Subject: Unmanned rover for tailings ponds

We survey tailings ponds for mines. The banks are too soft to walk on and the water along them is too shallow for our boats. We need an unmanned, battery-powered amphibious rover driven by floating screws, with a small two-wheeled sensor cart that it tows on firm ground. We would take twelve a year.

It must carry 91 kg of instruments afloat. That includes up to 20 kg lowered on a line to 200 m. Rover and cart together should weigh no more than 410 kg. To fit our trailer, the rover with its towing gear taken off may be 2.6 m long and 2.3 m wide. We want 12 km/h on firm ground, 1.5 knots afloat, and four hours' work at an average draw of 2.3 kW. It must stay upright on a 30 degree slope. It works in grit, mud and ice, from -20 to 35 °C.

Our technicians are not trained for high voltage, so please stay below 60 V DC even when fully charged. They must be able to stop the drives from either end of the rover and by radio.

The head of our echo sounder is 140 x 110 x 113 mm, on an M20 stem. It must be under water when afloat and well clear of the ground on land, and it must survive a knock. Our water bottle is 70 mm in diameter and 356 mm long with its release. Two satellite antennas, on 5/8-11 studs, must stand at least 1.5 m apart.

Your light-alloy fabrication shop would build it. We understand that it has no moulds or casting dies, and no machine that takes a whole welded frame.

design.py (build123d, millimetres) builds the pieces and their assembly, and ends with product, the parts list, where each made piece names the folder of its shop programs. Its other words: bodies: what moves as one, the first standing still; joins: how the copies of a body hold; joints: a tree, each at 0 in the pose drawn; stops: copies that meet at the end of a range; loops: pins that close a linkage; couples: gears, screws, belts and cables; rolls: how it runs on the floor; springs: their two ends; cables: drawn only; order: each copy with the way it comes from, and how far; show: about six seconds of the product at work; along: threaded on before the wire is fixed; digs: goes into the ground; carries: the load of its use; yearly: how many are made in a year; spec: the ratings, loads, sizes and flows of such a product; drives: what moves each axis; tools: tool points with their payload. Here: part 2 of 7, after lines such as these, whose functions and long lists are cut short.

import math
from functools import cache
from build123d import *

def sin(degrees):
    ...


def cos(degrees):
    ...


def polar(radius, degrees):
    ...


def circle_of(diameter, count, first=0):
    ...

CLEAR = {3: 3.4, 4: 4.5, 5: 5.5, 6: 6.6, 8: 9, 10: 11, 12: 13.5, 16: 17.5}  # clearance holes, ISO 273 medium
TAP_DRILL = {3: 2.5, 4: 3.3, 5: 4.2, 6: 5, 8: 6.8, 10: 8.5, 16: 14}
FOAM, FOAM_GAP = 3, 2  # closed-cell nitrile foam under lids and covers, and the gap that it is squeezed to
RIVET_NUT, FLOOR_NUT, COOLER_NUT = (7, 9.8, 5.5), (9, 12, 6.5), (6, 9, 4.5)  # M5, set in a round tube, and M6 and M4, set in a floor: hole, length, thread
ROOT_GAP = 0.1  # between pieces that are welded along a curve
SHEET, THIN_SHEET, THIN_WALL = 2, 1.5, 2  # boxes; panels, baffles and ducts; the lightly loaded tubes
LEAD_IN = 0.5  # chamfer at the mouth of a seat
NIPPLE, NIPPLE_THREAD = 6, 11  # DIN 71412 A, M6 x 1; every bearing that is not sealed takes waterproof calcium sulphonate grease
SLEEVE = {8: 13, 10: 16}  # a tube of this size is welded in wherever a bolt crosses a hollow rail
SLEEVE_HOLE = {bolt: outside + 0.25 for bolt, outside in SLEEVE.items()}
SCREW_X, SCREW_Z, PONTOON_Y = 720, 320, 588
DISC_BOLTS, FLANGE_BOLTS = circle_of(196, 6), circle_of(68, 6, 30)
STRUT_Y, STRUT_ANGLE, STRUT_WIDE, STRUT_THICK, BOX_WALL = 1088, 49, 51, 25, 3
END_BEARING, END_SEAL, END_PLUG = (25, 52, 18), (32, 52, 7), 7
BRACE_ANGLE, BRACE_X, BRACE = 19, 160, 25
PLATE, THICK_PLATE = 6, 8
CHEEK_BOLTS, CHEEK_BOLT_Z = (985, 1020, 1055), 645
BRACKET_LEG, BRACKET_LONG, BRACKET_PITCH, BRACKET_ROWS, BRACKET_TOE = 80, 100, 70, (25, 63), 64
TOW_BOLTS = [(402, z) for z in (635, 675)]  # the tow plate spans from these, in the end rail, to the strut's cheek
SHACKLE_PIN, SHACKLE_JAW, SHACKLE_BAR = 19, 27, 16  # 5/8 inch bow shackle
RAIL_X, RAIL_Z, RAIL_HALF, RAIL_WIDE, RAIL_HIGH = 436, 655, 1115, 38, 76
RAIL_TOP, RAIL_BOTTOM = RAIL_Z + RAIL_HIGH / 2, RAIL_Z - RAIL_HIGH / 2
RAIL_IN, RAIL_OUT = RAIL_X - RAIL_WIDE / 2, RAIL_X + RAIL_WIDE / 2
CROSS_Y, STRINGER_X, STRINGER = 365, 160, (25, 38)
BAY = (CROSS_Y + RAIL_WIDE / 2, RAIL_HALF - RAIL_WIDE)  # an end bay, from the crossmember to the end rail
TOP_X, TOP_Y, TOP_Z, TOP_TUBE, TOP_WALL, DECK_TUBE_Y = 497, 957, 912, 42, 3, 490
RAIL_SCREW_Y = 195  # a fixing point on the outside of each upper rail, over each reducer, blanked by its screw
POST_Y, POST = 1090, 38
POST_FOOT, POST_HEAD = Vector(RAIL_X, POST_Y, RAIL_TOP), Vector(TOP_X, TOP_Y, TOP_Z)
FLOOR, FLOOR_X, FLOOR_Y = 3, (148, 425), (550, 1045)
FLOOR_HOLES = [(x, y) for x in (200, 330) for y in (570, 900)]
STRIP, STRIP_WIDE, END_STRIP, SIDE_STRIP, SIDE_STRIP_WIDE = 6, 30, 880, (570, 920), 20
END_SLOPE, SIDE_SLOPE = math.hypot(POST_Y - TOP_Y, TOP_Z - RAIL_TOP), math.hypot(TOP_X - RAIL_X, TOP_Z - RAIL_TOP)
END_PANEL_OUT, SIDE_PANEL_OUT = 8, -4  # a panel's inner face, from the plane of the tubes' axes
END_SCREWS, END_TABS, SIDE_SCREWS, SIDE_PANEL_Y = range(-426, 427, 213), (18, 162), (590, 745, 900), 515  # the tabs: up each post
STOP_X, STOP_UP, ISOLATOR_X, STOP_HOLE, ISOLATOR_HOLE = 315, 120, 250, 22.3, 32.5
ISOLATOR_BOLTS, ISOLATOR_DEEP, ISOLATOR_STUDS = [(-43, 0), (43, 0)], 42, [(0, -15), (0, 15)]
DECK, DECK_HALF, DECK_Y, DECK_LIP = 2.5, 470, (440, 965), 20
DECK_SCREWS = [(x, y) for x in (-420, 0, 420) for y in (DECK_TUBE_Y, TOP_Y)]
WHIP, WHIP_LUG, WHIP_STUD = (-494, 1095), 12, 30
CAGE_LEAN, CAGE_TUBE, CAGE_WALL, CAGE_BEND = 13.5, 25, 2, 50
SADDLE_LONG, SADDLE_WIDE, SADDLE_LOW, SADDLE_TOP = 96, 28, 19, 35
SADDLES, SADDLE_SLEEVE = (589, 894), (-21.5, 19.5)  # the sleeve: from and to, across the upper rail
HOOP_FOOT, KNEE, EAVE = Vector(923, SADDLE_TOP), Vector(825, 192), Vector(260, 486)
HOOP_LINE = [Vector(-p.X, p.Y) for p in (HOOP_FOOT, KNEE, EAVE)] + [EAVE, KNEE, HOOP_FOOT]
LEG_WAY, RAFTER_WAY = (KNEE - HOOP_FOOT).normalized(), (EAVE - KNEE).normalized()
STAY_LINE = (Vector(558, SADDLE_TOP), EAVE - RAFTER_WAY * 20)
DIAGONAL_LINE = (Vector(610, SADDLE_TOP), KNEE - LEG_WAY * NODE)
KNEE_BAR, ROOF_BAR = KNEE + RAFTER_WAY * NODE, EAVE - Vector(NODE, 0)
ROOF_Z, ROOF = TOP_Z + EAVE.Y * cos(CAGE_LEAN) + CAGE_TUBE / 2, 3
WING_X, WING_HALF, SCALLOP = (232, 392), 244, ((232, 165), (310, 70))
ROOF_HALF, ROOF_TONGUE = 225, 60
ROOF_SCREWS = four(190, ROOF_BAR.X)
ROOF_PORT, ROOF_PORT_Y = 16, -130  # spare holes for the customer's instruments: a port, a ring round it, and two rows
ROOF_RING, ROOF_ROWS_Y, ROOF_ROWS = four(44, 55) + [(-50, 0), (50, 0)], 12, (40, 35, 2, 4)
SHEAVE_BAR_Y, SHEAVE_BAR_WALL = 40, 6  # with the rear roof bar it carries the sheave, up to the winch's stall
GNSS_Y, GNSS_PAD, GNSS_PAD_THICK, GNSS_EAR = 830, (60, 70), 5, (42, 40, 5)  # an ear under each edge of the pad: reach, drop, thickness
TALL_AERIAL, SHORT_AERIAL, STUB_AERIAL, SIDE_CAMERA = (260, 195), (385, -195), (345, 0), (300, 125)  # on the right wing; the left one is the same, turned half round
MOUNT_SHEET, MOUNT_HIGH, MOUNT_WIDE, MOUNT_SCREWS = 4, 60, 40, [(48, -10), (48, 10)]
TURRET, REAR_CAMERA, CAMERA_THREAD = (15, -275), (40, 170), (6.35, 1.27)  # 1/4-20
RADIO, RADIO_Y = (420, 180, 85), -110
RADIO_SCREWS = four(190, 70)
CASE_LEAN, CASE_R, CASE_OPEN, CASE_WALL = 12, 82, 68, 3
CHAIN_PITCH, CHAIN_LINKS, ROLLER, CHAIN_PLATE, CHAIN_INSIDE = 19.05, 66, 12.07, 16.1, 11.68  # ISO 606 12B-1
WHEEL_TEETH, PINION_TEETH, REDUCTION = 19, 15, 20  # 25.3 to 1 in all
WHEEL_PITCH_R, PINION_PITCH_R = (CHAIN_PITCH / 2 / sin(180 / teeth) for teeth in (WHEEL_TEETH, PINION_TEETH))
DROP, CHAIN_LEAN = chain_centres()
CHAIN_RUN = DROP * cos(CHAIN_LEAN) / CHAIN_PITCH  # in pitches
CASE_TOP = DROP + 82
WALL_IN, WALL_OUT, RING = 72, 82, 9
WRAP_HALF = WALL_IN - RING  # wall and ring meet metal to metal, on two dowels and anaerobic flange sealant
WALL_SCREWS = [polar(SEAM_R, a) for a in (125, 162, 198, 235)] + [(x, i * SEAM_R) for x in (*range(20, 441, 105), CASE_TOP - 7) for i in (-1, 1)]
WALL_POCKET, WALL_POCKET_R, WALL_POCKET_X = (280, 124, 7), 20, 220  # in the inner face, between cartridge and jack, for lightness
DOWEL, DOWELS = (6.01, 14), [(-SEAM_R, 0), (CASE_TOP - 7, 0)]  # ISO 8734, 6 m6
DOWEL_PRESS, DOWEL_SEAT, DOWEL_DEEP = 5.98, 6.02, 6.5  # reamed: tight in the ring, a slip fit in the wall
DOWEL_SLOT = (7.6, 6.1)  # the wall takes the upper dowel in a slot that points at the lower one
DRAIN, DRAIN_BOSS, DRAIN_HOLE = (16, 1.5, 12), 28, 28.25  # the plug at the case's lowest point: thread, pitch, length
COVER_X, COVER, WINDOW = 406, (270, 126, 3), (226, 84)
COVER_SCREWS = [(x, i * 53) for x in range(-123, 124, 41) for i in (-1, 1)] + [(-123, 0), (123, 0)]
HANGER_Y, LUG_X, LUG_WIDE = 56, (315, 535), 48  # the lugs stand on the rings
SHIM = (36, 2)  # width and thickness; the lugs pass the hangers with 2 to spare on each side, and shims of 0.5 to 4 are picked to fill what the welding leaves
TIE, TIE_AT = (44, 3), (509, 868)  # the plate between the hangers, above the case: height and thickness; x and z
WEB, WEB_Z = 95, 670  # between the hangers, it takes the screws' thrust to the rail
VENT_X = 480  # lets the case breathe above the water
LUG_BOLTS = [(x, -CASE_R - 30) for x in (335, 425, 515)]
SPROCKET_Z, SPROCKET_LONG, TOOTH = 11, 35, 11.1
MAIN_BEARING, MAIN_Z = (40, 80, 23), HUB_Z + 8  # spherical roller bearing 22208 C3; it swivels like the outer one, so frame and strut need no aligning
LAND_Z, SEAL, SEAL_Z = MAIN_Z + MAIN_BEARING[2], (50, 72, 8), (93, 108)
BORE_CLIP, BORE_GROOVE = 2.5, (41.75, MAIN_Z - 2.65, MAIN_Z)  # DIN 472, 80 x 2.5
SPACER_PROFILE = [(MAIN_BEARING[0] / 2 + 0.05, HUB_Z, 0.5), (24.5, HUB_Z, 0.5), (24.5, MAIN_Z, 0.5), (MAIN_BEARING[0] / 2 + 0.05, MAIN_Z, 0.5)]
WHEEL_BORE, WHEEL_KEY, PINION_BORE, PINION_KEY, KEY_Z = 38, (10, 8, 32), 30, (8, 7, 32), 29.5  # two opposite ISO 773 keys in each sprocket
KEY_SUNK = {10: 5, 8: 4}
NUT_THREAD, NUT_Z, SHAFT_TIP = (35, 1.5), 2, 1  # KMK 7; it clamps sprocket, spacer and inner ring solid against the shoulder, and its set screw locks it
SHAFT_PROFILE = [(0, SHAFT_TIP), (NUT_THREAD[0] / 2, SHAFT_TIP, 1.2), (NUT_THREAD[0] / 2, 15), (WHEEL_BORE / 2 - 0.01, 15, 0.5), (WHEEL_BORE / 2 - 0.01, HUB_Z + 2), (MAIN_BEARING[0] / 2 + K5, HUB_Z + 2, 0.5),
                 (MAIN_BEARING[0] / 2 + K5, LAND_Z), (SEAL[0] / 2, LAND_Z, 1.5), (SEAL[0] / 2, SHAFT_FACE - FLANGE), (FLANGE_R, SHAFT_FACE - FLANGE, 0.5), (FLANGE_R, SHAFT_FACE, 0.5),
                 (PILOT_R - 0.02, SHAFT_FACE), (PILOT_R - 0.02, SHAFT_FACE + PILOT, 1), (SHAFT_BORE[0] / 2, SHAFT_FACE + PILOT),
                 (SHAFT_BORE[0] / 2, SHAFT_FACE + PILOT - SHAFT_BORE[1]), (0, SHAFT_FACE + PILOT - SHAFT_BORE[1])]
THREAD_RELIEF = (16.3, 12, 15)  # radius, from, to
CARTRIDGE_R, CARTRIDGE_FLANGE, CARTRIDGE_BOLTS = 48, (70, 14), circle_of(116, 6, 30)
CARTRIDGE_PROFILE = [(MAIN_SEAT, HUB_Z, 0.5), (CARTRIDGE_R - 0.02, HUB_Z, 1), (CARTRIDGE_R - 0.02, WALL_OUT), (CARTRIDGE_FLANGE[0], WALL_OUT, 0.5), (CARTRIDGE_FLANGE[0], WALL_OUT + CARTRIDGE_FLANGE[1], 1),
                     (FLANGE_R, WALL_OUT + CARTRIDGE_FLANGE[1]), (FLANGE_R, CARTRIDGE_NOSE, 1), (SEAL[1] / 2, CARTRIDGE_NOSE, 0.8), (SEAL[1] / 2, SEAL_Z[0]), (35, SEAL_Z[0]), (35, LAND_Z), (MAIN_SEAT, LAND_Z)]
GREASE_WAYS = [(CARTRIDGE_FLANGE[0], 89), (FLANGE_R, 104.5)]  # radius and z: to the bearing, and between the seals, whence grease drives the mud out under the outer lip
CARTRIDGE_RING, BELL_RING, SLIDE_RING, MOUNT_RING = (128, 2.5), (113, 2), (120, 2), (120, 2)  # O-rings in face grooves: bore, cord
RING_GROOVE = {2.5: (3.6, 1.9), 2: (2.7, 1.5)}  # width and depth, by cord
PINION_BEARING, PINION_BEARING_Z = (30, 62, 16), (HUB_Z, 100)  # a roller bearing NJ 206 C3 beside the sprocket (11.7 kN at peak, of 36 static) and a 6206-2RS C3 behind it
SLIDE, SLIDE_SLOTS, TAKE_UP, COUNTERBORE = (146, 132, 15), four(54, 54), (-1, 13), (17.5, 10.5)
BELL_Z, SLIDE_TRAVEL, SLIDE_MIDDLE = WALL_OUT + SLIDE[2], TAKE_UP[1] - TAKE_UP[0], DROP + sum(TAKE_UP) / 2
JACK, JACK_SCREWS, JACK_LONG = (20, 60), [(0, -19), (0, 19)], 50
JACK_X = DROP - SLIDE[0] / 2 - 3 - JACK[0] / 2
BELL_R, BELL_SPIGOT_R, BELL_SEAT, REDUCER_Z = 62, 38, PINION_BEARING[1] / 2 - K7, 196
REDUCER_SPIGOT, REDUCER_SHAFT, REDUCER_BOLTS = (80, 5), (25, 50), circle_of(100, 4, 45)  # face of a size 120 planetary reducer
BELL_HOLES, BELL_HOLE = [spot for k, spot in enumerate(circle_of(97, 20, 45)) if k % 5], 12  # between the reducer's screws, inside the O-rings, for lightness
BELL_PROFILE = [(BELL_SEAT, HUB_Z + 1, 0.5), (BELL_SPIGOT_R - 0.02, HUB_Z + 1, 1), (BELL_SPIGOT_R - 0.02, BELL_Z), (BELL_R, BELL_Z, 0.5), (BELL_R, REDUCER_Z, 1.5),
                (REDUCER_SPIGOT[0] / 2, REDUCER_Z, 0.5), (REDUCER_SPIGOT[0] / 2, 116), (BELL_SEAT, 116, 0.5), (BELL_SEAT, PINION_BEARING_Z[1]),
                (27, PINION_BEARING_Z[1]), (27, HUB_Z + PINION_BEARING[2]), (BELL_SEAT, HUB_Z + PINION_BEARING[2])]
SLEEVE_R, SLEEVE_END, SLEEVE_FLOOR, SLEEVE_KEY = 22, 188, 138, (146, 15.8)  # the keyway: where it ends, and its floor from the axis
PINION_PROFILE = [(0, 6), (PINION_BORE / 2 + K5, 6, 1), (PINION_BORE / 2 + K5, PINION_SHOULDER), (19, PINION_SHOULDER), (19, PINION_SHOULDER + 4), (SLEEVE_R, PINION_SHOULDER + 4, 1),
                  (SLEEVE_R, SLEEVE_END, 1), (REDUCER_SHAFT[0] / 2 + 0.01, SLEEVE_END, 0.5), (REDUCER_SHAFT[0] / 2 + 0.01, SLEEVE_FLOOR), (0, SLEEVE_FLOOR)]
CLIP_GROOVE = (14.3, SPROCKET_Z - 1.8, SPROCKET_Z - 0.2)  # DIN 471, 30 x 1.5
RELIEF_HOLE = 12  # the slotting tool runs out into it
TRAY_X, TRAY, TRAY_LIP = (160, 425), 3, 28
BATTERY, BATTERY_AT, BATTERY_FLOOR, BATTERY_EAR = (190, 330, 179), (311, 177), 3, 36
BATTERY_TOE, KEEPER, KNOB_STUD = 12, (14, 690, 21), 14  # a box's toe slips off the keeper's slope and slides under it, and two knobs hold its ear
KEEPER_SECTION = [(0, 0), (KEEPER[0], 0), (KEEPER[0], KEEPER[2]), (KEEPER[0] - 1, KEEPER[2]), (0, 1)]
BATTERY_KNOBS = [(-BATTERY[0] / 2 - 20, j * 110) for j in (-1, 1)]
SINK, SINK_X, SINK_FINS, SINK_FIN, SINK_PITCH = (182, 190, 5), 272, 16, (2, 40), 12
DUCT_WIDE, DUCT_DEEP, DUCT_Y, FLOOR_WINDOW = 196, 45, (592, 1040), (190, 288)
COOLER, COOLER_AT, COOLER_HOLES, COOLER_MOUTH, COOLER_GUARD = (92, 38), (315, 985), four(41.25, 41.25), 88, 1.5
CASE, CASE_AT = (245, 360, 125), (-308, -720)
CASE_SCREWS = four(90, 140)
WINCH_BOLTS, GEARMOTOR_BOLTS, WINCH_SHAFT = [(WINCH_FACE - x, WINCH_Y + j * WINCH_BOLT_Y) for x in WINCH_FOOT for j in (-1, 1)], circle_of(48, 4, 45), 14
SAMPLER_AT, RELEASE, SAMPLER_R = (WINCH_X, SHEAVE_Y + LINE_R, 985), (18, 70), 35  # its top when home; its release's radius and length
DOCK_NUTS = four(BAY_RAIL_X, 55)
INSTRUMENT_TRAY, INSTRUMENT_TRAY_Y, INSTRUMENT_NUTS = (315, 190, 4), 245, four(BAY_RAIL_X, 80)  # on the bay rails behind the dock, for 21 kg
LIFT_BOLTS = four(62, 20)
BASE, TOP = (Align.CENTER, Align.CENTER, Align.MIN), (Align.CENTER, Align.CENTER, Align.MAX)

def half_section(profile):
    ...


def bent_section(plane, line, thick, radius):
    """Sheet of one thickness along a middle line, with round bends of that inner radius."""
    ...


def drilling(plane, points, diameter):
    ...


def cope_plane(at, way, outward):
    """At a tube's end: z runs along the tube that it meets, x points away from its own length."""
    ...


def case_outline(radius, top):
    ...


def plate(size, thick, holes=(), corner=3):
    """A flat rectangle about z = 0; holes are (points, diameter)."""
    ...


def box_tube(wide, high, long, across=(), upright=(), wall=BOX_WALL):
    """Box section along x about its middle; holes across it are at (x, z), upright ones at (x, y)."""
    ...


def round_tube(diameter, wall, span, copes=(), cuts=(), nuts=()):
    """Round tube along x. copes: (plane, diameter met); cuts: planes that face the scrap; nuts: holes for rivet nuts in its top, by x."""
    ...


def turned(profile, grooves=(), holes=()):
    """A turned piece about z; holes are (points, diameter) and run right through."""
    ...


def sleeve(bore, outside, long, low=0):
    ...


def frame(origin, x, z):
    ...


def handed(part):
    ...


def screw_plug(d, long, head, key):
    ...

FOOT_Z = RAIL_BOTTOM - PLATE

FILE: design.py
def make_shackle():
    eye = (SHACKLE_JAW + SHACKLE_BAR) / 2
    with BuildPart() as shackle:
        with BuildLine(Plane.XZ) as bow:
            right = [(eye, -12), (eye + 1, -24), *[(29.5 * cos(a), 29.5 * sin(a) - 48) for a in (15, -20, -55)]]
            Spline(*right, (0, -77.5), *[(-x, z) for x, z in right[::-1]], tangents=((0, -1), (0, 1)))
        with BuildSketch(Plane.XY.offset(-12)):
            with Locations((eye, 0)):
                Circle(SHACKLE_BAR / 2 - 0.5)
        sweep(path=bow.line)
        for side in (-1, 1):
            extrude(drilling(Plane.YZ.offset(side * eye), [(0, 0)], 40), amount=SHACKLE_BAR / 2, both=True)
        extrude(drilling(Plane.YZ, [(0, 0)], SHACKLE_PIN), amount=-40, mode=Mode.SUBTRACT)  # tapped 3/4-10
        extrude(drilling(Plane.YZ, [(0, 0)], SHACKLE_PIN + 1), amount=40, mode=Mode.SUBTRACT)
    return shackle.part


def make_shackle_pin():
    half = SHACKLE_JAW / 2 + SHACKLE_BAR
    with BuildPart() as pin:
        revolve(half_section([(0, -half), (SHACKLE_PIN / 2, -half, 1), (SHACKLE_PIN / 2, half), (14, half), (14, half + 6, 2), (0, half + 6)]), Axis.Z)
        with BuildSketch(Plane.XZ):
            with Locations((0, half + 16)):
                Circle(12)
                Circle(4, mode=Mode.SUBTRACT)
        extrude(amount=4, both=True)
    return pin.part


# ==== Frame

BRACKET_HOLES = [(i * BRACE_X + j * BRACKET_PITCH / 2, FOOT_Z + z - RAIL_Z) for i in (-1, 1) for j in (-1, 1) for z in BRACKET_ROWS]
CAGE_FRAME = frame((TOP_X, 0, TOP_Z), (0, 1, 0), (cos(CAGE_LEAN), 0, sin(CAGE_LEAN)))
CASE_FRAME = frame((SCREW_X, 0, SCREW_Z), (-sin(CASE_LEAN), 0, cos(CASE_LEAN)), (0, 1, 0))


def point(place, *local):
    return (place * Pos(*local)).position


def way(place, *local):
    return point(place, *local) - place.position


def make_side_rail():
    return box_tube(RAIL_WIDE, RAIL_HIGH, 2 * RAIL_HALF, across=[([(j * y, CHEEK_BOLT_Z - RAIL_Z) for j in (-1, 1) for y in CHEEK_BOLTS], SLEEVE_HOLE[10])])


def make_end_rail():
    return box_tube(RAIL_WIDE, RAIL_HIGH, 2 * RAIL_IN, across=[(BRACKET_HOLES, SLEEVE_HOLE[8]), ([(i * x, z - RAIL_Z) for i in (-1, 1) for x, z in TOW_BOLTS], SLEEVE_HOLE[10])])


def make_front_crossmember():
    return box_tube(RAIL_WIDE, RAIL_HIGH, 2 * RAIL_IN, across=[(LIFT_BOLTS, SLEEVE_HOLE[8])])


def make_rear_crossmember():
    return box_tube(RAIL_WIDE, RAIL_HIGH, 2 * RAIL_IN)


def make_large_rail_sleeve():
    return sleeve(CLEAR[10], SLEEVE[10], RAIL_WIDE, -RAIL_WIDE / 2)


def make_small_rail_sleeve():
    return sleeve(CLEAR[8], SLEEVE[8], RAIL_WIDE, -RAIL_WIDE / 2)


def make_saddle_sleeve():
    return sleeve(CLEAR[8], SLEEVE[8], SADDLE_SLEEVE[1] - SADDLE_SLEEVE[0], SADDLE_SLEEVE[0])


def make_stringer():
    return box_tube(*STRINGER, BAY[1] - BAY[0], wall=THIN_WALL)


def make_bay_rail():
    with BuildPart() as rail:
        add(box_tube(*STRINGER, 2 * CROSS_Y - RAIL_WIDE, wall=THIN_WALL))
        nuts = {SAMPLER_AT[1] + y for _, y in DOCK_NUTS} | {INSTRUMENT_TRAY_Y + y for _, y in INSTRUMENT_NUTS}
        extrude(drilling(Plane.XY, [(y, 0) for y in sorted(nuts)], RIVET_NUT[0]), amount=STRINGER[1], mode=Mode.SUBTRACT)
    return rail.part


def make_dock_nut():
    return make_deck_nut()


def make_bay_floor():
    """In the rear bay it takes a heat sink and its fan; in the front bay the same openings drain the mud."""
    with BuildPart() as floor:
        with BuildSketch():
            RectangleRounded(FLOOR_X[1] - FLOOR_X[0], FLOOR_Y[1] - FLOOR_Y[0], 5)
            with Locations((-sum(FLOOR_X) / 2, -sum(FLOOR_Y) / 2)):
                with Locations((SINK_X, DUCT_Y[0] + FLOOR_WINDOW[1] / 2)):
                    RectangleRounded(*FLOOR_WINDOW, 3, mode=Mode.SUBTRACT)
                with Locations(*FLOOR_HOLES):
                    Circle(FLOOR_NUT[0] / 2, mode=Mode.SUBTRACT)
                with Locations(COOLER_AT):
                    Circle(COOLER_MOUTH / 2, mode=Mode.SUBTRACT)
                    with Locations(*COOLER_HOLES):
                        Circle(COOLER_NUT[0] / 2, mode=Mode.SUBTRACT)
        extrude(amount=FLOOR / 2, both=True)
    return floor.part


def make_cooler_duct():
    """A tray with its mouth toward -y; water drains from the reliefs in its two corners."""
    long, wall, low = DUCT_Y[1] - DUCT_Y[0], (DUCT_WIDE - THIN_SHEET) / 2, THIN_SHEET / 2
    relief = 2 * THIN_SHEET + 1
    with BuildPart() as duct:
        extrude(bent_section(Plane.XZ, [(-wall, DUCT_DEEP), (-wall, low), (wall, low), (wall, DUCT_DEEP)], THIN_SHEET, THIN_SHEET), amount=relief - long)
        extrude(bent_section(Plane.YZ, [(0, low), (long - low, low), (long - low, DUCT_DEEP)], THIN_SHEET, THIN_SHEET), amount=DUCT_WIDE / 2 - relief, both=True)
    return duct.part


def make_battery_tray():
    left, right = TRAY / 2, TRAY_X[1] - TRAY_X[0] - TRAY / 2
    with BuildPart() as tray:
        extrude(bent_section(Plane.XZ, [(left, TRAY_LIP), (left, TRAY / 2), (right, TRAY / 2), (right, TRAY_LIP)], TRAY, TRAY), amount=BAY[0], both=True)
        with BuildSketch():
            with Locations(*[(BATTERY_AT[0] - TRAY_X[0], j * BATTERY_AT[1]) for j in (-1, 1)]):
                RectangleRounded(150, 280, 25)
                with Locations(*BATTERY_KNOBS):
                    Circle(CLEAR[6] / 2)
        extrude(amount=TRAY, mode=Mode.SUBTRACT)
    return tray.part


def make_battery_keeper():
    with BuildPart() as keeper:
        with BuildSketch():
            Polygon(*KEEPER_SECTION, align=None)
        extrude(amount=KEEPER[1] / 2, both=True)
    return keeper.part


def make_tray_boss():
    return sleeve(6, 24, THICK_PLATE, -THICK_PLATE)


def corner_mitres(half):
    """The outside of each corner lies at +y."""
    return [Plane((i * half, 0, 0), z_dir=(i, -1, 0)) for i in (-1, 1)]


def make_upper_side_rail():
    with BuildPart() as rail:
        add(round_tube(TOP_TUBE, TOP_WALL, (-TOP_Y, TOP_Y), cuts=corner_mitres(TOP_Y)))
        leaning = Plane((0, 0, 0), x_dir=(1, 0, 0), z_dir=(0, -sin(CAGE_LEAN), cos(CAGE_LEAN)))
        extrude(drilling(leaning, [(j * y, 0) for j in (-1, 1) for y in SADDLES], SLEEVE_HOLE[8]), amount=TOP_TUBE, both=True, mode=Mode.SUBTRACT)
        extrude(drilling(Plane.XZ, [(j * RAIL_SCREW_Y, 0) for j in (-1, 1)], RIVET_NUT[0]), amount=-TOP_TUBE, mode=Mode.SUBTRACT)
    return rail.part


DECK_NUTS = sorted({x for x, _ in DECK_SCREWS})


def make_upper_end_rail():
    return round_tube(TOP_TUBE, THIN_WALL, (-TOP_X, TOP_X), cuts=corner_mitres(TOP_X), nuts=DECK_NUTS)


def rivet_nut(d, outside, long, threaded):
    """As set, flush with the face; without its sunk head and folded collar."""
    return turned([(d / 2, -long), (outside / 2, -long, 0.4), (outside / 2, 0), (d / 2 + 0.3, 0), (d / 2 + 0.3, threaded - long), (d / 2, threaded - long)])


def make_deck_nut():
    return rivet_nut(5, *RIVET_NUT)


def make_rail_nut():
    return make_deck_nut()


def make_floor_nut():
    return rivet_nut(6, *FLOOR_NUT)


def make_sounder_nut():
    return make_floor_nut()


def make_cooler_nut():
    return rivet_nut(4, *COOLER_NUT)


DECK_TUBE_COPES = [(cope_plane((i * TOP_X, 0, 0), (0, 1, 0), (i, 0, 0)), TOP_TUBE) for i in (-1, 1)]


def make_deck_tube():
    return round_tube(TOP_TUBE, TOP_WALL, (-TOP_X, TOP_X), copes=DECK_TUBE_COPES, nuts=DECK_NUTS)


POST_LONG = (POST_HEAD - POST_FOOT).length
POST_FRAME = frame(POST_FOOT, POST_HEAD - POST_FOOT, (POST_HEAD - POST_FOOT).cross(Vector(0, 0, 1)).cross(POST_HEAD - POST_FOOT))
POST_CUT = Plane((0, 0, 0), z_dir=way(POST_FRAME.inverse(), 0, 0, -1))


def post_copes(hand):
    """A post meets both tubes of its corner."""
    ways = [way(POST_FRAME.inverse(), *w) for w in ((0, 1, 0), (1, 0, 0))]
    return [(cope_plane((POST_LONG, 0, 0), (w.X, hand * w.Y, w.Z), (1, 0, 0)), TOP_TUBE) for w in ways]


def make_right_hand_post():
    return round_tube(POST, THIN_WALL, (0, POST_LONG), copes=post_copes(1), cuts=[POST_CUT])


def make_left_hand_post():
    return handed(make_right_hand_post())


def make_hanger():
    """Drawn about the outer top corner of the side rail: x outboard, y up."""
    on_case = lambda x, y: (point(CASE_FRAME, x, y, 0).X - RAIL_OUT, point(CASE_FRAME, x, y, 0).Z - RAIL_TOP)
    rail = (TOP_X - RAIL_OUT, TOP_Z - RAIL_TOP)
    with BuildPart() as hanger:
        with BuildSketch():
            Polygon((-12, 0), (0, 0), (0, -66), on_case(LUG_X[0] - 5, -CASE_R - 56), on_case(LUG_X[0] - 5, -CASE_R - 8), on_case(LUG_X[1] + 25, -CASE_R - 8),
                    (rail[0] + 14, rail[1]), (rail[0] - 14, rail[1]), align=None)
            with Locations(rail):
                Circle(TOP_TUBE / 2 + ROOT_GAP, mode=Mode.SUBTRACT)
            with Locations(*[on_case(*bolt) for bolt in LUG_BOLTS]):
                Circle(CLEAR[10] / 2, mode=Mode.SUBTRACT)
        extrude(amount=THICK_PLATE / 2, both=True)
    return hanger.part


def make_hanger_web():
    return plate((WEB, 2 * HANGER_Y - THICK_PLATE), PLATE, corner=0)


def make_hanger_tie():
    return plate((2 * HANGER_Y - THICK_PLATE, TIE[0]), TIE[1], corner=0)


def make_hanger_shim():
    return plate((LUG_X[1] - LUG_X[0], SHIM[0]), SHIM[1], [([(x - sum(LUG_X) / 2, 0) for x, _ in LUG_BOLTS], CLEAR[12])])


def make_whip_lug():
    return plate((64, 40), WHIP_LUG, [([(WHIP[0] + RAIL_OUT + 32, 0)], CLEAR[12])], corner=2)


def make_end_strip():
    return plate((END_STRIP, STRIP_WIDE), STRIP, [([(x, 0) for x in END_SCREWS], 5)], corner=2)


def make_panel_tab():
    return plate((STRIP_WIDE, STRIP_WIDE), STRIP, [([(0, 0)], 5)], corner=2)


def make_side_strip():
    return plate((SIDE_STRIP[1] - SIDE_STRIP[0], SIDE_STRIP_WIDE), STRIP, [([(y - sum(SIDE_STRIP) / 2, 0) for y in SIDE_SCREWS], 5)], corner=2)


# ==== Panels. In their frames y runs up the slope from the lower rail, and z points outward

END_FRAME = frame((0, POST_Y, RAIL_TOP), (-1, 0, 0), (0, TOP_Z - RAIL_TOP, POST_Y - TOP_Y))
SIDE_FRAME = frame((RAIL_X, 0, RAIL_TOP), (0, 1, 0), (TOP_Z - RAIL_TOP, 0, RAIL_X - TOP_X))


def under_rail(slope, out):
    """How far up the slope a sheet may reach, that far from the upper rail's axis."""
    return slope - math.sqrt((TOP_TUBE / 2 + ROOT_GAP) ** 2 - out ** 2)


END_LOW = -(END_PANEL_OUT - STRIP) * (POST_Y - TOP_Y) / (TOP_Z - RAIL_TOP)
SIDE_LOW = SIDE_PANEL_OUT * (TOP_X - RAIL_X) / (TOP_Z - RAIL_TOP)
END_ROW = under_rail(END_SLOPE, END_PANEL_OUT - STRIP) - STRIP_WIDE / 2
TABS = [Pos(i * RAIL_X, 0) * Rot(0, 0, -i * math.degrees(math.atan((TOP_X - RAIL_X) / END_SLOPE))) * Pos(-i * (POST + STRIP_WIDE) / 2, along) for i in (-1, 1) for along in END_TABS]
END_HOLES = [(x, END_ROW) for x in END_SCREWS] + [(tab.position.X, tab.position.Y) for tab in TABS]
SIDE_ROWS = (SIDE_LOW + SIDE_STRIP_WIDE / 2, under_rail(SIDE_SLOPE, SIDE_PANEL_OUT) - SIDE_STRIP_WIDE / 2)


def end_panel(fittings):
    top = under_rail(END_SLOPE, END_PANEL_OUT) - 0.5
    half = lambda up: RAIL_X + (TOP_X - RAIL_X) * up / END_SLOPE - POST / 2 - 0.5
    with BuildPart() as panel:
        with BuildSketch() as outline:
            Polygon((-half(END_LOW), END_LOW), (half(END_LOW), END_LOW), (half(top), top), (-half(top), top), align=None)
            fillet(outline.vertices(), 4)
            with Locations(*END_HOLES):
                Circle(CLEAR[5] / 2, mode=Mode.SUBTRACT)
            for x, diameter in fittings:
                with Locations((x, STOP_UP)):
                    Circle(diameter / 2, mode=Mode.SUBTRACT)
        extrude(amount=THIN_SHEET)
    return panel.part


def make_front_panel():
    return end_panel([(STOP_X, STOP_HOLE)])


def make_rear_panel():
    return end_panel([(STOP_X, STOP_HOLE), (-ISOLATOR_X, ISOLATOR_HOLE), *[(x - ISOLATOR_X, CLEAR[5]) for x, _ in ISOLATOR_BOLTS]])


def make_side_panel():
    low, top = 1, under_rail(SIDE_SLOPE, 0) - 4
    post = lambda up: POST_Y - (POST_Y - TOP_Y) * up / SIDE_SLOPE - 24
    with BuildPart() as panel:
        with BuildSketch() as outline:
            Polygon((SIDE_PANEL_Y, low), (post(low), low), (post(top), top), (SIDE_PANEL_Y, top), align=None)
            fillet(outline.vertices(), 4)
            with Locations(*[(y, up) for y in SIDE_SCREWS for up in SIDE_ROWS]):
                Circle(CLEAR[5] / 2, mode=Mode.SUBTRACT)
        extrude(amount=THIN_SHEET / 2, both=True)
    return panel.part


def deck(holes=()):
    """Drawn as it lies at the rear, about the rover's middle, with its underside on z = 0."""
    with BuildPart() as cover:
        line = [(DECK_Y[0] + DECK / 2, -DECK_LIP), (DECK_Y[0] + DECK / 2, DECK / 2), (DECK_Y[1] + 5, DECK / 2)]
        extrude(bent_section(Plane.YZ, line, DECK, DECK), amount=DECK_HALF, both=True)
        for points, diameter in ((DECK_SCREWS, CLEAR[5]), *holes):
            extrude(drilling(Plane.XY, points, diameter), amount=DECK, mode=Mode.SUBTRACT)
    return cover.part


def make_rear_deck():
    return deck()


def make_front_deck():
    payloads = WINCH_BOLTS + [(CASE_AT[0] + x, CASE_AT[1] + y) for x, y in CASE_SCREWS]
    return deck([([(-x, -y) for x, y in payloads], CLEAR[6])])


# ==== Cage


def make_hoop():
    with BuildPart() as hoop:
        with BuildLine() as path:
            FilletPolyline(HOOP_LINE[0] - Vector(-LEG_WAY.X, LEG_WAY.Y) * 20, *HOOP_LINE[1:-1], HOOP_FOOT - LEG_WAY * 20, radius=CAGE_BEND)
        with BuildSketch(Plane(path.wire() @ 0, z_dir=path.wire() % 0)):
            Circle(CAGE_TUBE / 2)
            Circle(CAGE_TUBE / 2 - CAGE_WALL, mode=Mode.SUBTRACT)
        sweep(path=path.line)
        split(bisect_by=Plane((0, SADDLE_TOP, 0), z_dir=(0, 1, 0)))
    return hoop.part


def raker(line, met):
    """A tube from a saddle up to the hoop: its place in the cage's frame, its length, its foot's cut and its cope."""
    place, long = frame(line[0], line[1] - line[0], (0, 0, 1)), (line[1] - line[0]).length
    back = place.inverse()
    return place, long, Plane((0, 0, 0), z_dir=way(back, 0, -1, 0)), (cope_plane((long, 0, 0), way(back, *met), (1, 0, 0)), CAGE_TUBE)


STAY, DIAGONAL = raker(STAY_LINE, RAFTER_WAY), raker(DIAGONAL_LINE, LEG_WAY)


def make_stay():
    return round_tube(CAGE_TUBE, CAGE_WALL, (0, STAY[1]), copes=[STAY[3]], cuts=[STAY[2]])


def make_diagonal():
    return round_tube(CAGE_TUBE, CAGE_WALL, (0, DIAGONAL[1]), copes=[DIAGONAL[3]], cuts=[DIAGONAL[2]])


def bar_copes(node, met):
    half, along = point(CAGE_FRAME, *node).X, way(CAGE_FRAME, *met)
    return [(cope_plane((i * half, 0, 0), (i * along.X, along.Y, along.Z), (i, 0, 0)), CAGE_TUBE) for i in (-1, 1)]


KNEE_BAR_COPES, ROOF_BAR_COPES = bar_copes(KNEE_BAR, RAFTER_WAY), bar_copes(ROOF_BAR, (1, 0, 0))


def make_knee_bar():
    return round_tube(CAGE_TUBE, CAGE_WALL, [plane.origin.X for plane, _ in KNEE_BAR_COPES], copes=KNEE_BAR_COPES)


def make_roof_bar():
    return round_tube(CAGE_TUBE, BOX_WALL, [plane.origin.X for plane, _ in ROOF_BAR_COPES], copes=ROOF_BAR_COPES, nuts=sorted({x for x, _ in ROOF_SCREWS}))


def make_sheave_bar():
    return round_tube(CAGE_TUBE, SHEAVE_BAR_WALL, [plane.origin.X for plane, _ in ROOF_BAR_COPES], copes=ROOF_BAR_COPES)


def make_roof_nut():
    return make_deck_nut()


def make_saddle():
    with BuildPart() as saddle:
        with BuildSketch(Plane.YZ):
            with Locations((0, SADDLE_LOW)):
                Rectangle(SADDLE_WIDE, SADDLE_TOP - SADDLE_LOW, align=(Align.CENTER, Align.MIN))
            Circle(TOP_TUBE / 2, mode=Mode.SUBTRACT)
        extrude(amount=SADDLE_LONG / 2, both=True)
        Cylinder(4, 2 * SADDLE_TOP, mode=Mode.SUBTRACT)
    return saddle.part


def make_antenna_pad():
    return plate(GNSS_PAD, GNSS_PAD_THICK, [([(0, 14)], 16.5)], corner=6)  # takes a 5/8-11 bolt


def make_antenna_ear():
    """About the knee bar, x along the rover and y up."""
    reach, drop, thick = GNSS_EAR
    heel, top = CAGE_TUBE / 4, CAGE_TUBE / 2
    with BuildPart() as ear:
        with BuildSketch():
            Polygon((heel, top), (heel, top - drop), (heel + 8, top - drop), (heel + reach, top - 6), (heel + reach, top), align=None)
            Circle(CAGE_TUBE / 2 + ROOT_GAP, mode=Mode.SUBTRACT)
        extrude(amount=thick / 2, both=True)
    return ear.part


MOUNTS = [Pos(*TALL_AERIAL), Pos(*SHORT_AERIAL) * Rot(0, 0, 180)]


def make_roof_wing():
    """The right one, about the rover's middle."""
    with BuildPart() as wing:
        with BuildSketch() as outline:
            edge = [(WING_X[1], WING_HALF), (WING_X[0], WING_HALF), *SCALLOP]
            Polygon(*edge, *[(x, -y) for x, y in edge[::-1]], align=None)
            fillet(outline.vertices(), 8)
            for points, diameter in (([point(mount, *screw) for mount in MOUNTS for screw in MOUNT_SCREWS], CLEAR[5]), ([STUB_AERIAL], 16.3), ([SIDE_CAMERA], CLEAR[6])):
                with Locations(*points):
                    Circle(diameter / 2, mode=Mode.SUBTRACT)
        extrude(amount=ROOF)
    return wing.part


def make_roof_plate():
    with BuildPart() as roof:
        with BuildSketch():
            RectangleRounded(2 * ROOF_HALF, 2 * WING_HALF, 8)
            with Locations(TURRET):
                RectangleRounded(2 * ROOF_TONGUE, 2 * ROOF_TONGUE, 25)
            for points, diameter in ((ROOF_SCREWS + [(x, RADIO_Y + y) for x, y in RADIO_SCREWS], CLEAR[5]), ([TURRET, REAR_CAMERA], CLEAR[6])):
                with Locations(*points):
                    Circle(diameter / 2, mode=Mode.SUBTRACT)
            with Locations((0, ROOF_PORT_Y)):
                Circle(ROOF_PORT / 2, mode=Mode.SUBTRACT)
                with Locations(*ROOF_RING):
                    Circle(CLEAR[6] / 2, mode=Mode.SUBTRACT)
            with Locations((0, ROOF_ROWS_Y)):
                with GridLocations(*ROOF_ROWS):
                    Circle(CLEAR[6] / 2, mode=Mode.SUBTRACT)
        extrude(amount=ROOF)
    return roof.part


def make_aerial_mount():
    with BuildPart() as mount:
        line = [(-18, MOUNT_HIGH - MOUNT_SHEET / 2), (26, MOUNT_HIGH - MOUNT_SHEET / 2), (26, MOUNT_SHEET / 2), (58, MOUNT_SHEET / 2)]
        extrude(bent_section(Plane.XZ, line, MOUNT_SHEET, 5), amount=MOUNT_WIDE / 2, both=True)
        for points, diameter in (([(0, 0)], 16.3), (MOUNT_SCREWS, CLEAR[5])):  # N-type bulkhead, 5/8-24
            extrude(drilling(Plane.XY, points, diameter), amount=MOUNT_HIGH, mode=Mode.SUBTRACT)
    return mount.part


def aerial(high, diameter, ferrule):
    with BuildPart() as rod:
        Cylinder(diameter / 2, high, align=BASE)
        fillet(rod.edges().sort_by(Axis.Z)[-1], diameter * 0.4)
        Cylinder(diameter / 2 + 2, ferrule, align=BASE)
        Cylinder(8, 14, align=TOP)
    return rod.part


def make_tall_aerial():
    return aerial(820, 22, 60)


def make_short_aerial():
    return aerial(272, 20, 45)


def make_stub_aerial():
    return aerial(232, 56, 16)


def make_navigation_antenna():
    with BuildPart() as antenna:
        revolve(half_section([(8, 0), (46, 0, 3), (56, 44), (68, 52), (72, 70), (0, 70), (0, 22), (8, 22)]), Axis.Z)
        with Locations(*[Rot(0, 0, a) * Pos(52, 0, 28) for a in range(45, 360, 90)]):
            Box(12, 6, 44)  # ribs
    return antenna.part


def make_navigation_bumper():
    return turned([(0, 70), (76, 70, 2), (76, 79, 2), (0, 79)])


def make_navigation_radome():
    with BuildPart() as radome:
        with BuildSketch(Plane.XZ):
            with BuildLine():
                Polyline((0, 101), (0, 79), (70, 79), (69, 83))
                TangentArc((0, 101), (69, 83), tangent=(1, 0))
            make_face()
        revolve(axis=Axis.Z)
    return radome.part


def make_navigation_bolt():
    return fastener("ISO4017 M16x22")


def camera(radius):
    """An eyeball in a collar, standing on z = 0 and looking along -y."""
    with BuildPart() as body:
        Cylinder(0.92 * radius, 0.5 * radius, align=BASE)
        with Locations((0, 0, 0.85 * radius)):
            Sphere(radius)
        split(bisect_by=Plane.XY)
        extrude(drilling(Plane.XZ.offset(0.75 * radius), [(0, 0.75 * radius)], 0.7 * radius), amount=radius, mode=Mode.SUBTRACT)
        Cylinder(CAMERA_THREAD[0] / 2, 12, align=BASE, mode=Mode.SUBTRACT)
    return body.part


def make_camera_screw():
    with BuildPart() as screw:
        add(fastener("ISO7380 M6x12"))
        Cylinder(CAMERA_THREAD[0] / 2, 12.7, align=TOP)
    return screw.part


def lens(radius):
    with BuildPart() as glass:
        extrude(drilling(Plane.XZ.offset(0.75 * radius), [(0, 0.75 * radius)], 0.7 * radius), amount=0.24 * radius)
        fillet(glass.edges().sort_by(Axis.Y)[0], 0.18 * radius)
    return glass.part


def make_turret_camera():
    return camera(62)


def make_turret_lens():
    return lens(62)


def make_small_camera():
    return camera(38)


def make_small_lens():
    return lens(38)


def make_radio():
    with BuildPart() as radio:
        Box(*RADIO, align=TOP)
        fillet(radio.edges().filter_by(Axis.Z), 10)
        with Locations((0, 0, -RADIO[2])):
            Box(RADIO[0] + 4, RADIO[1] + 4, 5, align=BASE)  # lid
        extrude(drilling(Plane.XY, RADIO_SCREWS, 5), amount=-12, mode=Mode.SUBTRACT)
    return radio.part


def make_whip_spring():
    coils = [(r, 30 + 8 * k + dz) for k in range(12) for r, dz in ((11, 0), (15, 2.5), (15, 5.5))]
    return turned([(0, -WHIP_STUD), (6, -WHIP_STUD), (6, 0), (16, 0), (16, 28), *coils, (11, 126), (13, 128), (13, 150, 2), (0, 150)])


def make_whip():
    return turned([(0, 150), (9, 150), (7, 2600), (0, 2600)])


def make_flag():
    with BuildPart() as flag:
        with BuildSketch(Plane.XZ):
            Polygon((0, 2590), (-45, 2420), (-70, 2230), (-40, 2160), (0, 2200), align=None)
        extrude(amount=1, both=True)
        add(make_whip(), mode=Mode.SUBTRACT)
    return flag.part


# ==== Drive cases


DRAIN_FRAME = frame((*polar(CASE_R - CASE_WALL + DRAIN[2], 180 - CASE_LEAN), 0), (0, 0, 1), (*polar(1, 180 - CASE_LEAN), 0))


def case_wrap():
    middle, top = CASE_R - CASE_WALL / 2, CASE_TOP - CASE_WALL
    with BuildPart() as wrap:
        with BuildSketch():
            add(case_outline(CASE_R, top))
            add(case_outline(CASE_R - CASE_WALL, top), mode=Mode.SUBTRACT)
        extrude(amount=WRAP_HALF, both=True)
        with BuildSketch(Plane((COVER_X, middle, 0), x_dir=(1, 0, 0), z_dir=(0, 1, 0))):
            RectangleRounded(*WINDOW, 12)
        extrude(amount=CASE_WALL, both=True, mode=Mode.SUBTRACT)
        extrude(drilling(Plane.XZ, [(VENT_X, 0)], 16.4), amount=CASE_R, mode=Mode.SUBTRACT)
    return wrap.part


def make_case_wrap():
    with BuildPart() as wrap:
        add(case_wrap())
        extrude(drilling(Plane(DRAIN_FRAME), [(0, 0)], DRAIN_HOLE), amount=-2 * DRAIN[2], mode=Mode.SUBTRACT)
    return wrap.part


def make_drain_boss():
    return sleeve(DRAIN[0], DRAIN_BOSS, DRAIN[2], -DRAIN[2])


def make_drain_plug():
    return screw_plug(DRAIN[0], DRAIN[2], 21, 8)


def make_case_top():
    return plate((2 * CASE_R, 2 * WRAP_HALF), CASE_WALL, corner=0)


def make_case_ring():
    with BuildPart() as ring:
        with BuildSketch():
            add(case_outline(CASE_R, CASE_TOP))
            add(case_outline(CASE_OPEN, CASE_TOP - CASE_R + CASE_OPEN), mode=Mode.SUBTRACT)
            for points, diameter in ((WALL_SCREWS, 5), (DOWELS, DOWEL_PRESS)):
                with Locations(*points):
                    Circle(diameter / 2, mode=Mode.SUBTRACT)
        extrude(amount=RING / 2, both=True)
    return ring.part


def make_dowel():
    return turned([(0, 0), (DOWEL[0] / 2, 0, 0.4), (DOWEL[0] / 2, DOWEL[1], 0.6), (0, DOWEL[1])])


def make_case_lug():
    holes = [(x - sum(LUG_X) / 2, y + CASE_R + LUG_WIDE / 2) for x, y in LUG_BOLTS]
    return plate((LUG_X[1] - LUG_X[0], LUG_WIDE), THICK_PLATE, [(holes, CLEAR[10])], corner=2)


def make_case_cover():
    return plate(COVER[:2], COVER[2], [(COVER_SCREWS, CLEAR[5])], corner=6)


def round_window(thick, screw):
    with BuildPart() as border:
        add(plate(COVER[:2], thick, [(COVER_SCREWS, screw)], corner=6))
        with BuildSketch():
            RectangleRounded(*WINDOW, 12)
        extrude(amount=thick, both=True, mode=Mode.SUBTRACT)
    return border.part


def make_cover_frame():
    return round_window(THICK_PLATE, 5)  # the case's sheet closes its threads from behind


def make_cover_gasket():
    return round_window(FOAM, CLEAR[5])


def make_case_vent():
    return gland(16, vent=True)


def make_case_vent_nut():
    return make_small_socket_nut()


SLIDE_SCREWS = [(SLIDE_MIDDLE + x, y) for x, y in SLIDE_SLOTS]


def make_case_wall():
    """One piece serves all four drives; its inner face looks toward -z."""
    half, slot = (WALL_OUT - WALL_IN) / 2, 2 * BELL_SPIGOT_R + 0.5
    with BuildPart() as wall:
        with BuildSketch():
            add(case_outline(CASE_R, CASE_TOP))
            Circle(CARTRIDGE_R, mode=Mode.SUBTRACT)
            with Locations((SLIDE_MIDDLE, 0)):
                SlotCenterToCenter(SLIDE_TRAVEL, slot, mode=Mode.SUBTRACT)
            for points, diameter in ((WALL_SCREWS, CLEAR[5]), (CARTRIDGE_BOLTS + SLIDE_SCREWS + [(JACK_X + x, y) for x, y in JACK_SCREWS], 8)):
                with Locations(*points):
                    Circle(diameter / 2, mode=Mode.SUBTRACT)
        extrude(amount=half, both=True)
        chamfer([edge for edge in wall.edges().filter_by(GeomType.CIRCLE) if round(edge.radius) == CARTRIDGE_R], LEAD_IN)
        with BuildSketch(Plane.XY.offset(-half)):
            with Locations(DOWELS[0]):
                Circle(DOWEL_SEAT / 2)
            with Locations(DOWELS[1]):
                SlotOverall(*DOWEL_SLOT)
        extrude(amount=DOWEL_DEEP, mode=Mode.SUBTRACT)
        with BuildSketch(Plane.XY.offset(-half)):
            with Locations((WALL_POCKET_X, 0)):
                RectangleRounded(*WALL_POCKET[:2], WALL_POCKET_R)
        extrude(amount=WALL_POCKET[2], mode=Mode.SUBTRACT)
    return wall.part

def make_slide_plate():
    """Lies on the wall with z = 0; the reducer's screws are sunk in that face."""
    with BuildPart() as slide:
        with BuildSketch():
            RectangleRounded(*SLIDE[:2], 8)
            Circle(BELL_SPIGOT_R, mode=Mode.SUBTRACT)
            with Locations(*SLIDE_SLOTS):
                SlotCenterToCenter(SLIDE_TRAVEL, CLEAR[8], mode=Mode.SUBTRACT)
        extrude(amount=SLIDE[2])
        chamfer([edge for edge in slide.edges().filter_by(GeomType.CIRCLE) if round(edge.radius) == BELL_SPIGOT_R], LEAD_IN)
        for diameter, deep in ((CLEAR[10], SLIDE[2]), COUNTERBORE):
            extrude(drilling(Plane.XY, REDUCER_BOLTS, diameter), amount=deep, mode=Mode.SUBTRACT)
        revolve(face_groove(SLIDE_RING, 0, 1), Axis.Z, mode=Mode.SUBTRACT)
    return slide.part


def make_slide_ring():
    return o_ring(*SLIDE_RING)


def make_slide_washer():
    return sleeve(8.4, 16, 1.6)


def make_jack_block():
    with BuildPart() as block:
        Box(JACK[0], JACK[1], JACK[0])
        extrude(drilling(Plane.XY, JACK_SCREWS, CLEAR[8]), amount=JACK[0], both=True, mode=Mode.SUBTRACT)
        extrude(drilling(Plane.YZ, [(0, 0)], 8), amount=JACK[0], both=True, mode=Mode.SUBTRACT)
    return block.part


def make_jack_nut():
    return lock_nut(8, FLATS[8], 6.8)


def face_groove(ring, face, inward):
    inner, (wide, deep) = ring[0] / 2, RING_GROOVE[ring[1]]
    return half_section([(inner, face), (inner + wide, face), (inner + wide, face + inward * deep), (inner, face + inward * deep)])


def o_ring(bore, cord):
    with BuildPart() as ring:
        Torus((bore + cord) / 2, cord / 2)
    return ring.part


def make_cartridge():
    with BuildPart() as cartridge:
        add(turned(CARTRIDGE_PROFILE, holes=[(CARTRIDGE_BOLTS, CLEAR[8])]))
        revolve(face_groove(CARTRIDGE_RING, WALL_OUT, 1), Axis.Z, mode=Mode.SUBTRACT)
        with Locations((0, 0, BORE_GROOVE[1])):
            Cylinder(BORE_GROOVE[0], BORE_GROOVE[2] - BORE_GROOVE[1], align=BASE, mode=Mode.SUBTRACT)
        for radius, z in GREASE_WAYS:
            for diameter, deep in ((NIPPLE, NIPPLE_THREAD), (TAP_DRILL[NIPPLE], radius)):
                extrude(drilling(Plane.YZ.offset(radius), [(0, z)], diameter), amount=-deep, mode=Mode.SUBTRACT)
    return cartridge.part


def make_cartridge_ring():
    return o_ring(*CARTRIDGE_RING)


def make_bell_ring():
    return o_ring(*BELL_RING)


def key_seat(bore, key):
    with BuildSketch(Plane((bore / 2 - KEY_SUNK[key[0]], 0, KEY_Z), x_dir=(0, 0, 1), z_dir=(1, 0, 0))) as seat:
        SlotOverall(key[2], key[0])
    return seat.sketch


def make_screw_shaft():
    with BuildPart() as shaft:
        add(turned(SHAFT_PROFILE, [THREAD_RELIEF], [(FLANGE_BOLTS, 10)]))
        with PolarLocations(0, 2):
            add(make_wheel_key(), mode=Mode.SUBTRACT)
    return shaft.part


def make_pinion_shaft():
    with BuildPart() as shaft:
        add(turned(PINION_PROFILE, [CLIP_GROOVE]))
        with PolarLocations(0, 2):
            add(make_pinion_key(), mode=Mode.SUBTRACT)
        with Locations((0, 0, SLEEVE_KEY[0])):
            Box(SLEEVE_KEY[1], PINION_KEY[0], SLEEVE_END, align=(Align.MIN, Align.CENTER, Align.MIN), mode=Mode.SUBTRACT)
        extrude(drilling(Plane.YZ, [(0, SLEEVE_KEY[0] - 1)], RELIEF_HOLE), amount=SLEEVE_R, mode=Mode.SUBTRACT)
    return shaft.part


def parallel_key(bore, key):
    with BuildPart() as bar:
        extrude(key_seat(bore, key), amount=key[1])
    return bar.part


def make_wheel_key():
    return parallel_key(WHEEL_BORE, WHEEL_KEY)


def make_pinion_key():
    return parallel_key(PINION_BORE, PINION_KEY)


def make_bell_housing():
    with BuildPart() as bell:
        add(turned(BELL_PROFILE, holes=[(REDUCER_BOLTS, CLEAR[10]), (BELL_HOLES, BELL_HOLE)]))
        for face, inward in ((BELL_Z, 1), (REDUCER_Z, -1)):
            revolve(face_groove(BELL_RING, face, inward), Axis.Z, mode=Mode.SUBTRACT)
    return bell.part


MAIN_RINGS, END_RINGS = (24.7, 36.8), (15.8, 23.8)  # the inner ring's shoulder, and the sphere in which the rollers run


def spherical_outer(size, rings):
    _, outside, wide = size
    with BuildPart() as ring:
        add(turned([(rings[0], 0), (outside / 2, 0, 0.8), (outside / 2, wide, 0.8), (rings[0], wide)]))
        with Locations((0, 0, wide / 2)):
            Sphere(rings[1], mode=Mode.SUBTRACT)
    return ring.part


def spherical_inner(size, rings):
    """Its rollers and cage are drawn as one band."""
    bore, outside, wide = size
    with BuildPart() as ring:
        add(sleeve(bore + 4, outside, wide - 3, 1.5))
        with Locations((0, 0, wide / 2)):
            Sphere(rings[1] - 0.05, mode=Mode.INTERSECT)
        add(turned([(bore / 2, 0, 0.8), (rings[0], 0), (rings[0], wide), (bore / 2, wide, 0.8)]))
    return ring.part


def make_main_bearing_outer():
    return spherical_outer(MAIN_BEARING, MAIN_RINGS)


def make_main_bearing_inner():
    return spherical_inner(MAIN_BEARING, MAIN_RINGS)


def make_bearing_spacer():
    return turned(SPACER_PROFILE)


def make_bore_clip():
    with BuildPart() as clip:
        with BuildSketch():
            Circle(BORE_GROOVE[0])
            with Locations((1.5, 0)):
                Circle(BORE_GROOVE[0] - 5.2, mode=Mode.SUBTRACT)
            with Locations(*[polar(BORE_GROOVE[0] - 5.2, angle) for angle in (-18, 18)]):
                Circle(3.2)
                Circle(1.25, mode=Mode.SUBTRACT)
            Rectangle(2 * BORE_GROOVE[0], 16, align=(Align.MIN, Align.CENTER), mode=Mode.SUBTRACT)
        extrude(amount=-BORE_CLIP)
    return clip.part


def lip_seal(bore, outside, wide):
    """Its lip points to +z, toward the water."""
    bore, outside = bore / 2, outside / 2
    return turned([(bore, 0), (outside, 0, 0.7), (outside, wide, 0.7), (outside - 3, wide), (outside - 3, 2.2), (bore + 2.4, 2.2), (bore + 3, wide - 0.5), (bore + 1.8, wide - 0.5),
                   (bore, wide - 2), (bore, wide - 2.5), (bore + 1.6, 2), (bore, 0.8)])


def make_shaft_seal():
    return lip_seal(*SEAL)


def inner_ring(bore, outside, wide):
    ball = (outside - bore) * 0.15
    with BuildPart() as ring:
        land = (bore + outside) / 4 - 0.6 * ball
        add(turned([(bore / 2, 0, 0.8), (land, 0), (land, wide), (bore / 2, wide, 0.8)]))
        with Locations(*[(x, y, wide / 2) for x, y in circle_of((bore + outside) / 2, 9)]):
            Sphere(ball)
    return ring.part


def outer_ring(bore, outside, wide):
    middle, ball = (bore + outside) / 4, (outside - bore) * 0.15
    lip = middle - 0.6 * ball + 0.05  # seals reach down to the inner ring
    return turned([(lip, 0.3), (middle + ball, 0.3), (middle + ball, 0), (outside / 2, 0, 0.5), (outside / 2, wide, 0.5), (middle + ball, wide), (middle + ball, wide - 0.3), (lip, wide - 0.3),
                   (lip, wide - 1.3), (middle + ball + 0.04, wide - 1.3), (middle + ball + 0.04, 1.3), (lip, 1.3)])


def make_pinion_bearing_inner():
    return inner_ring(*PINION_BEARING)


def make_pinion_bearing_outer():
    return outer_ring(*PINION_BEARING)


ROLLERS = (46.5, 9, 10)  # pitch circle, diameter, length


def make_roller_bearing_inner():
    """Its rib lies toward the sprocket."""
    bore, race, wide = PINION_BEARING[0] / 2, (ROLLERS[0] - ROLLERS[1]) / 2 + 0.1, PINION_BEARING[2]
    rib = (wide - ROLLERS[2]) / 2
    with BuildPart() as ring:
        add(turned([(bore, 0, 0.8), (race + 2, 0), (race + 2, rib), (race, rib), (race, wide), (bore, wide, 0.8)]))
        extrude(drilling(Plane.XY.offset(rib), circle_of(ROLLERS[0], 13), ROLLERS[1]), amount=ROLLERS[2])
    return ring.part


def make_roller_bearing_outer():
    outside, race, wide = PINION_BEARING[1] / 2, (ROLLERS[0] + ROLLERS[1]) / 2 + 0.04, PINION_BEARING[2]
    rib = (wide - ROLLERS[2]) / 2 - 0.05
    return turned([(race - 2, 0), (outside, 0, 0.5), (outside, wide, 0.5), (race - 2, wide), (race - 2, wide - rib), (race, wide - rib), (race, rib), (race - 2, rib)])


def make_end_bearing_inner():
    return spherical_inner(END_BEARING, END_RINGS)


def make_end_bearing_outer():
    return spherical_outer(END_BEARING, END_RINGS)


NUT_R, NUT_SCREW = 26, 5
NUT_SCREW_FRAME = frame((*polar(NUT_THREAD[0] / 2, 45), (SPROCKET_Z - NUT_Z) / 2), (0, 0, 1), (*polar(1, 45), 0))


def make_shaft_nut():
    with BuildPart() as nut:
        revolve(half_section([(NUT_THREAD[0] / 2, 0), (NUT_R, 0, 1), (NUT_R, SPROCKET_Z - NUT_Z), (NUT_THREAD[0] / 2, SPROCKET_Z - NUT_Z)]), Axis.Z)
        with PolarLocations(NUT_R, 4):
            Box(4, 5, 30, mode=Mode.SUBTRACT)
        extrude(drilling(Plane(NUT_SCREW_FRAME), [(0, 0)], NUT_SCREW), amount=10, both=True, mode=Mode.SUBTRACT)
    return nut.part


def make_nut_set_screw():
    """With the threaded insert that it presses on the shaft as one."""
    with BuildPart() as screw:
        Cylinder(NUT_SCREW / 2, 8, align=BASE)
        with BuildSketch(Plane.XY.offset(8)):
            RegularPolygon(1.25, 6, major_radius=False)
        extrude(amount=-3, mode=Mode.SUBTRACT)
    return screw.part


def make_circlip():
    with BuildPart() as clip:
        with BuildSketch():
            with Locations((-0.6, 0)):
                Circle(CLIP_GROOVE[0] + 2.9)
            with Locations((CLIP_GROOVE[0] + 2, -4), (CLIP_GROOVE[0] + 2, 4)):
                Circle(2.8)
                Circle(1, mode=Mode.SUBTRACT)
            Circle(CLIP_GROOVE[0], mode=Mode.SUBTRACT)
            Rectangle(30, 3, align=(Align.MIN, Align.CENTER), mode=Mode.SUBTRACT)
        extrude(amount=-1.5)
    return clip.part


def sprocket(teeth, pitch_r, hub, bore, key):
    """A tooth gap and a keyway point along +x; the teeth begin at z = 0."""
    seat, tip = ROLLER / 2 + 0.15, pitch_r + 4.2
    with BuildPart() as wheel:
        revolve(half_section([(bore / 2, 0), (pitch_r - 5, 0), (tip, 2.4), (tip, TOOTH - 2.4), (pitch_r - 5, TOOTH), (hub / 2, TOOTH), (hub / 2, SPROCKET_LONG - 3),
                              (bore / 2 + 5.5, SPROCKET_LONG - 2), (bore / 2 + 5.5, SPROCKET_LONG), (bore / 2, SPROCKET_LONG, 0.5)]), Axis.Z)
        with BuildSketch(mode=Mode.PRIVATE) as gap:
            with BuildLine():
                root = CenterArc((pitch_r, 0), seat, 115, 130)
                Polyline(root @ 1, root @ 1 + Vector(polar(10, -27)), root @ 0 + Vector(polar(10, 27)), root @ 0)
            make_face()
        with BuildSketch():
            with PolarLocations(0, teeth):
                add(gap.sketch)
        extrude(amount=TOOTH, mode=Mode.SUBTRACT)
        Box(bore + 2 * 3.3, key[0], SPROCKET_LONG, align=BASE, mode=Mode.SUBTRACT)
    return wheel.part


def make_chain_wheel():
    return sprocket(WHEEL_TEETH, WHEEL_PITCH_R, 80, WHEEL_BORE, WHEEL_KEY)


def make_chain_pinion():
    return sprocket(PINION_TEETH, PINION_PITCH_R, 69, PINION_BORE, PINION_KEY)


WHEEL_PHASE = 90 - CHAIN_LEAN
PINION_PHASE = WHEEL_PHASE - (math.ceil(CHAIN_RUN) - CHAIN_RUN) * 360 / PINION_TEETH
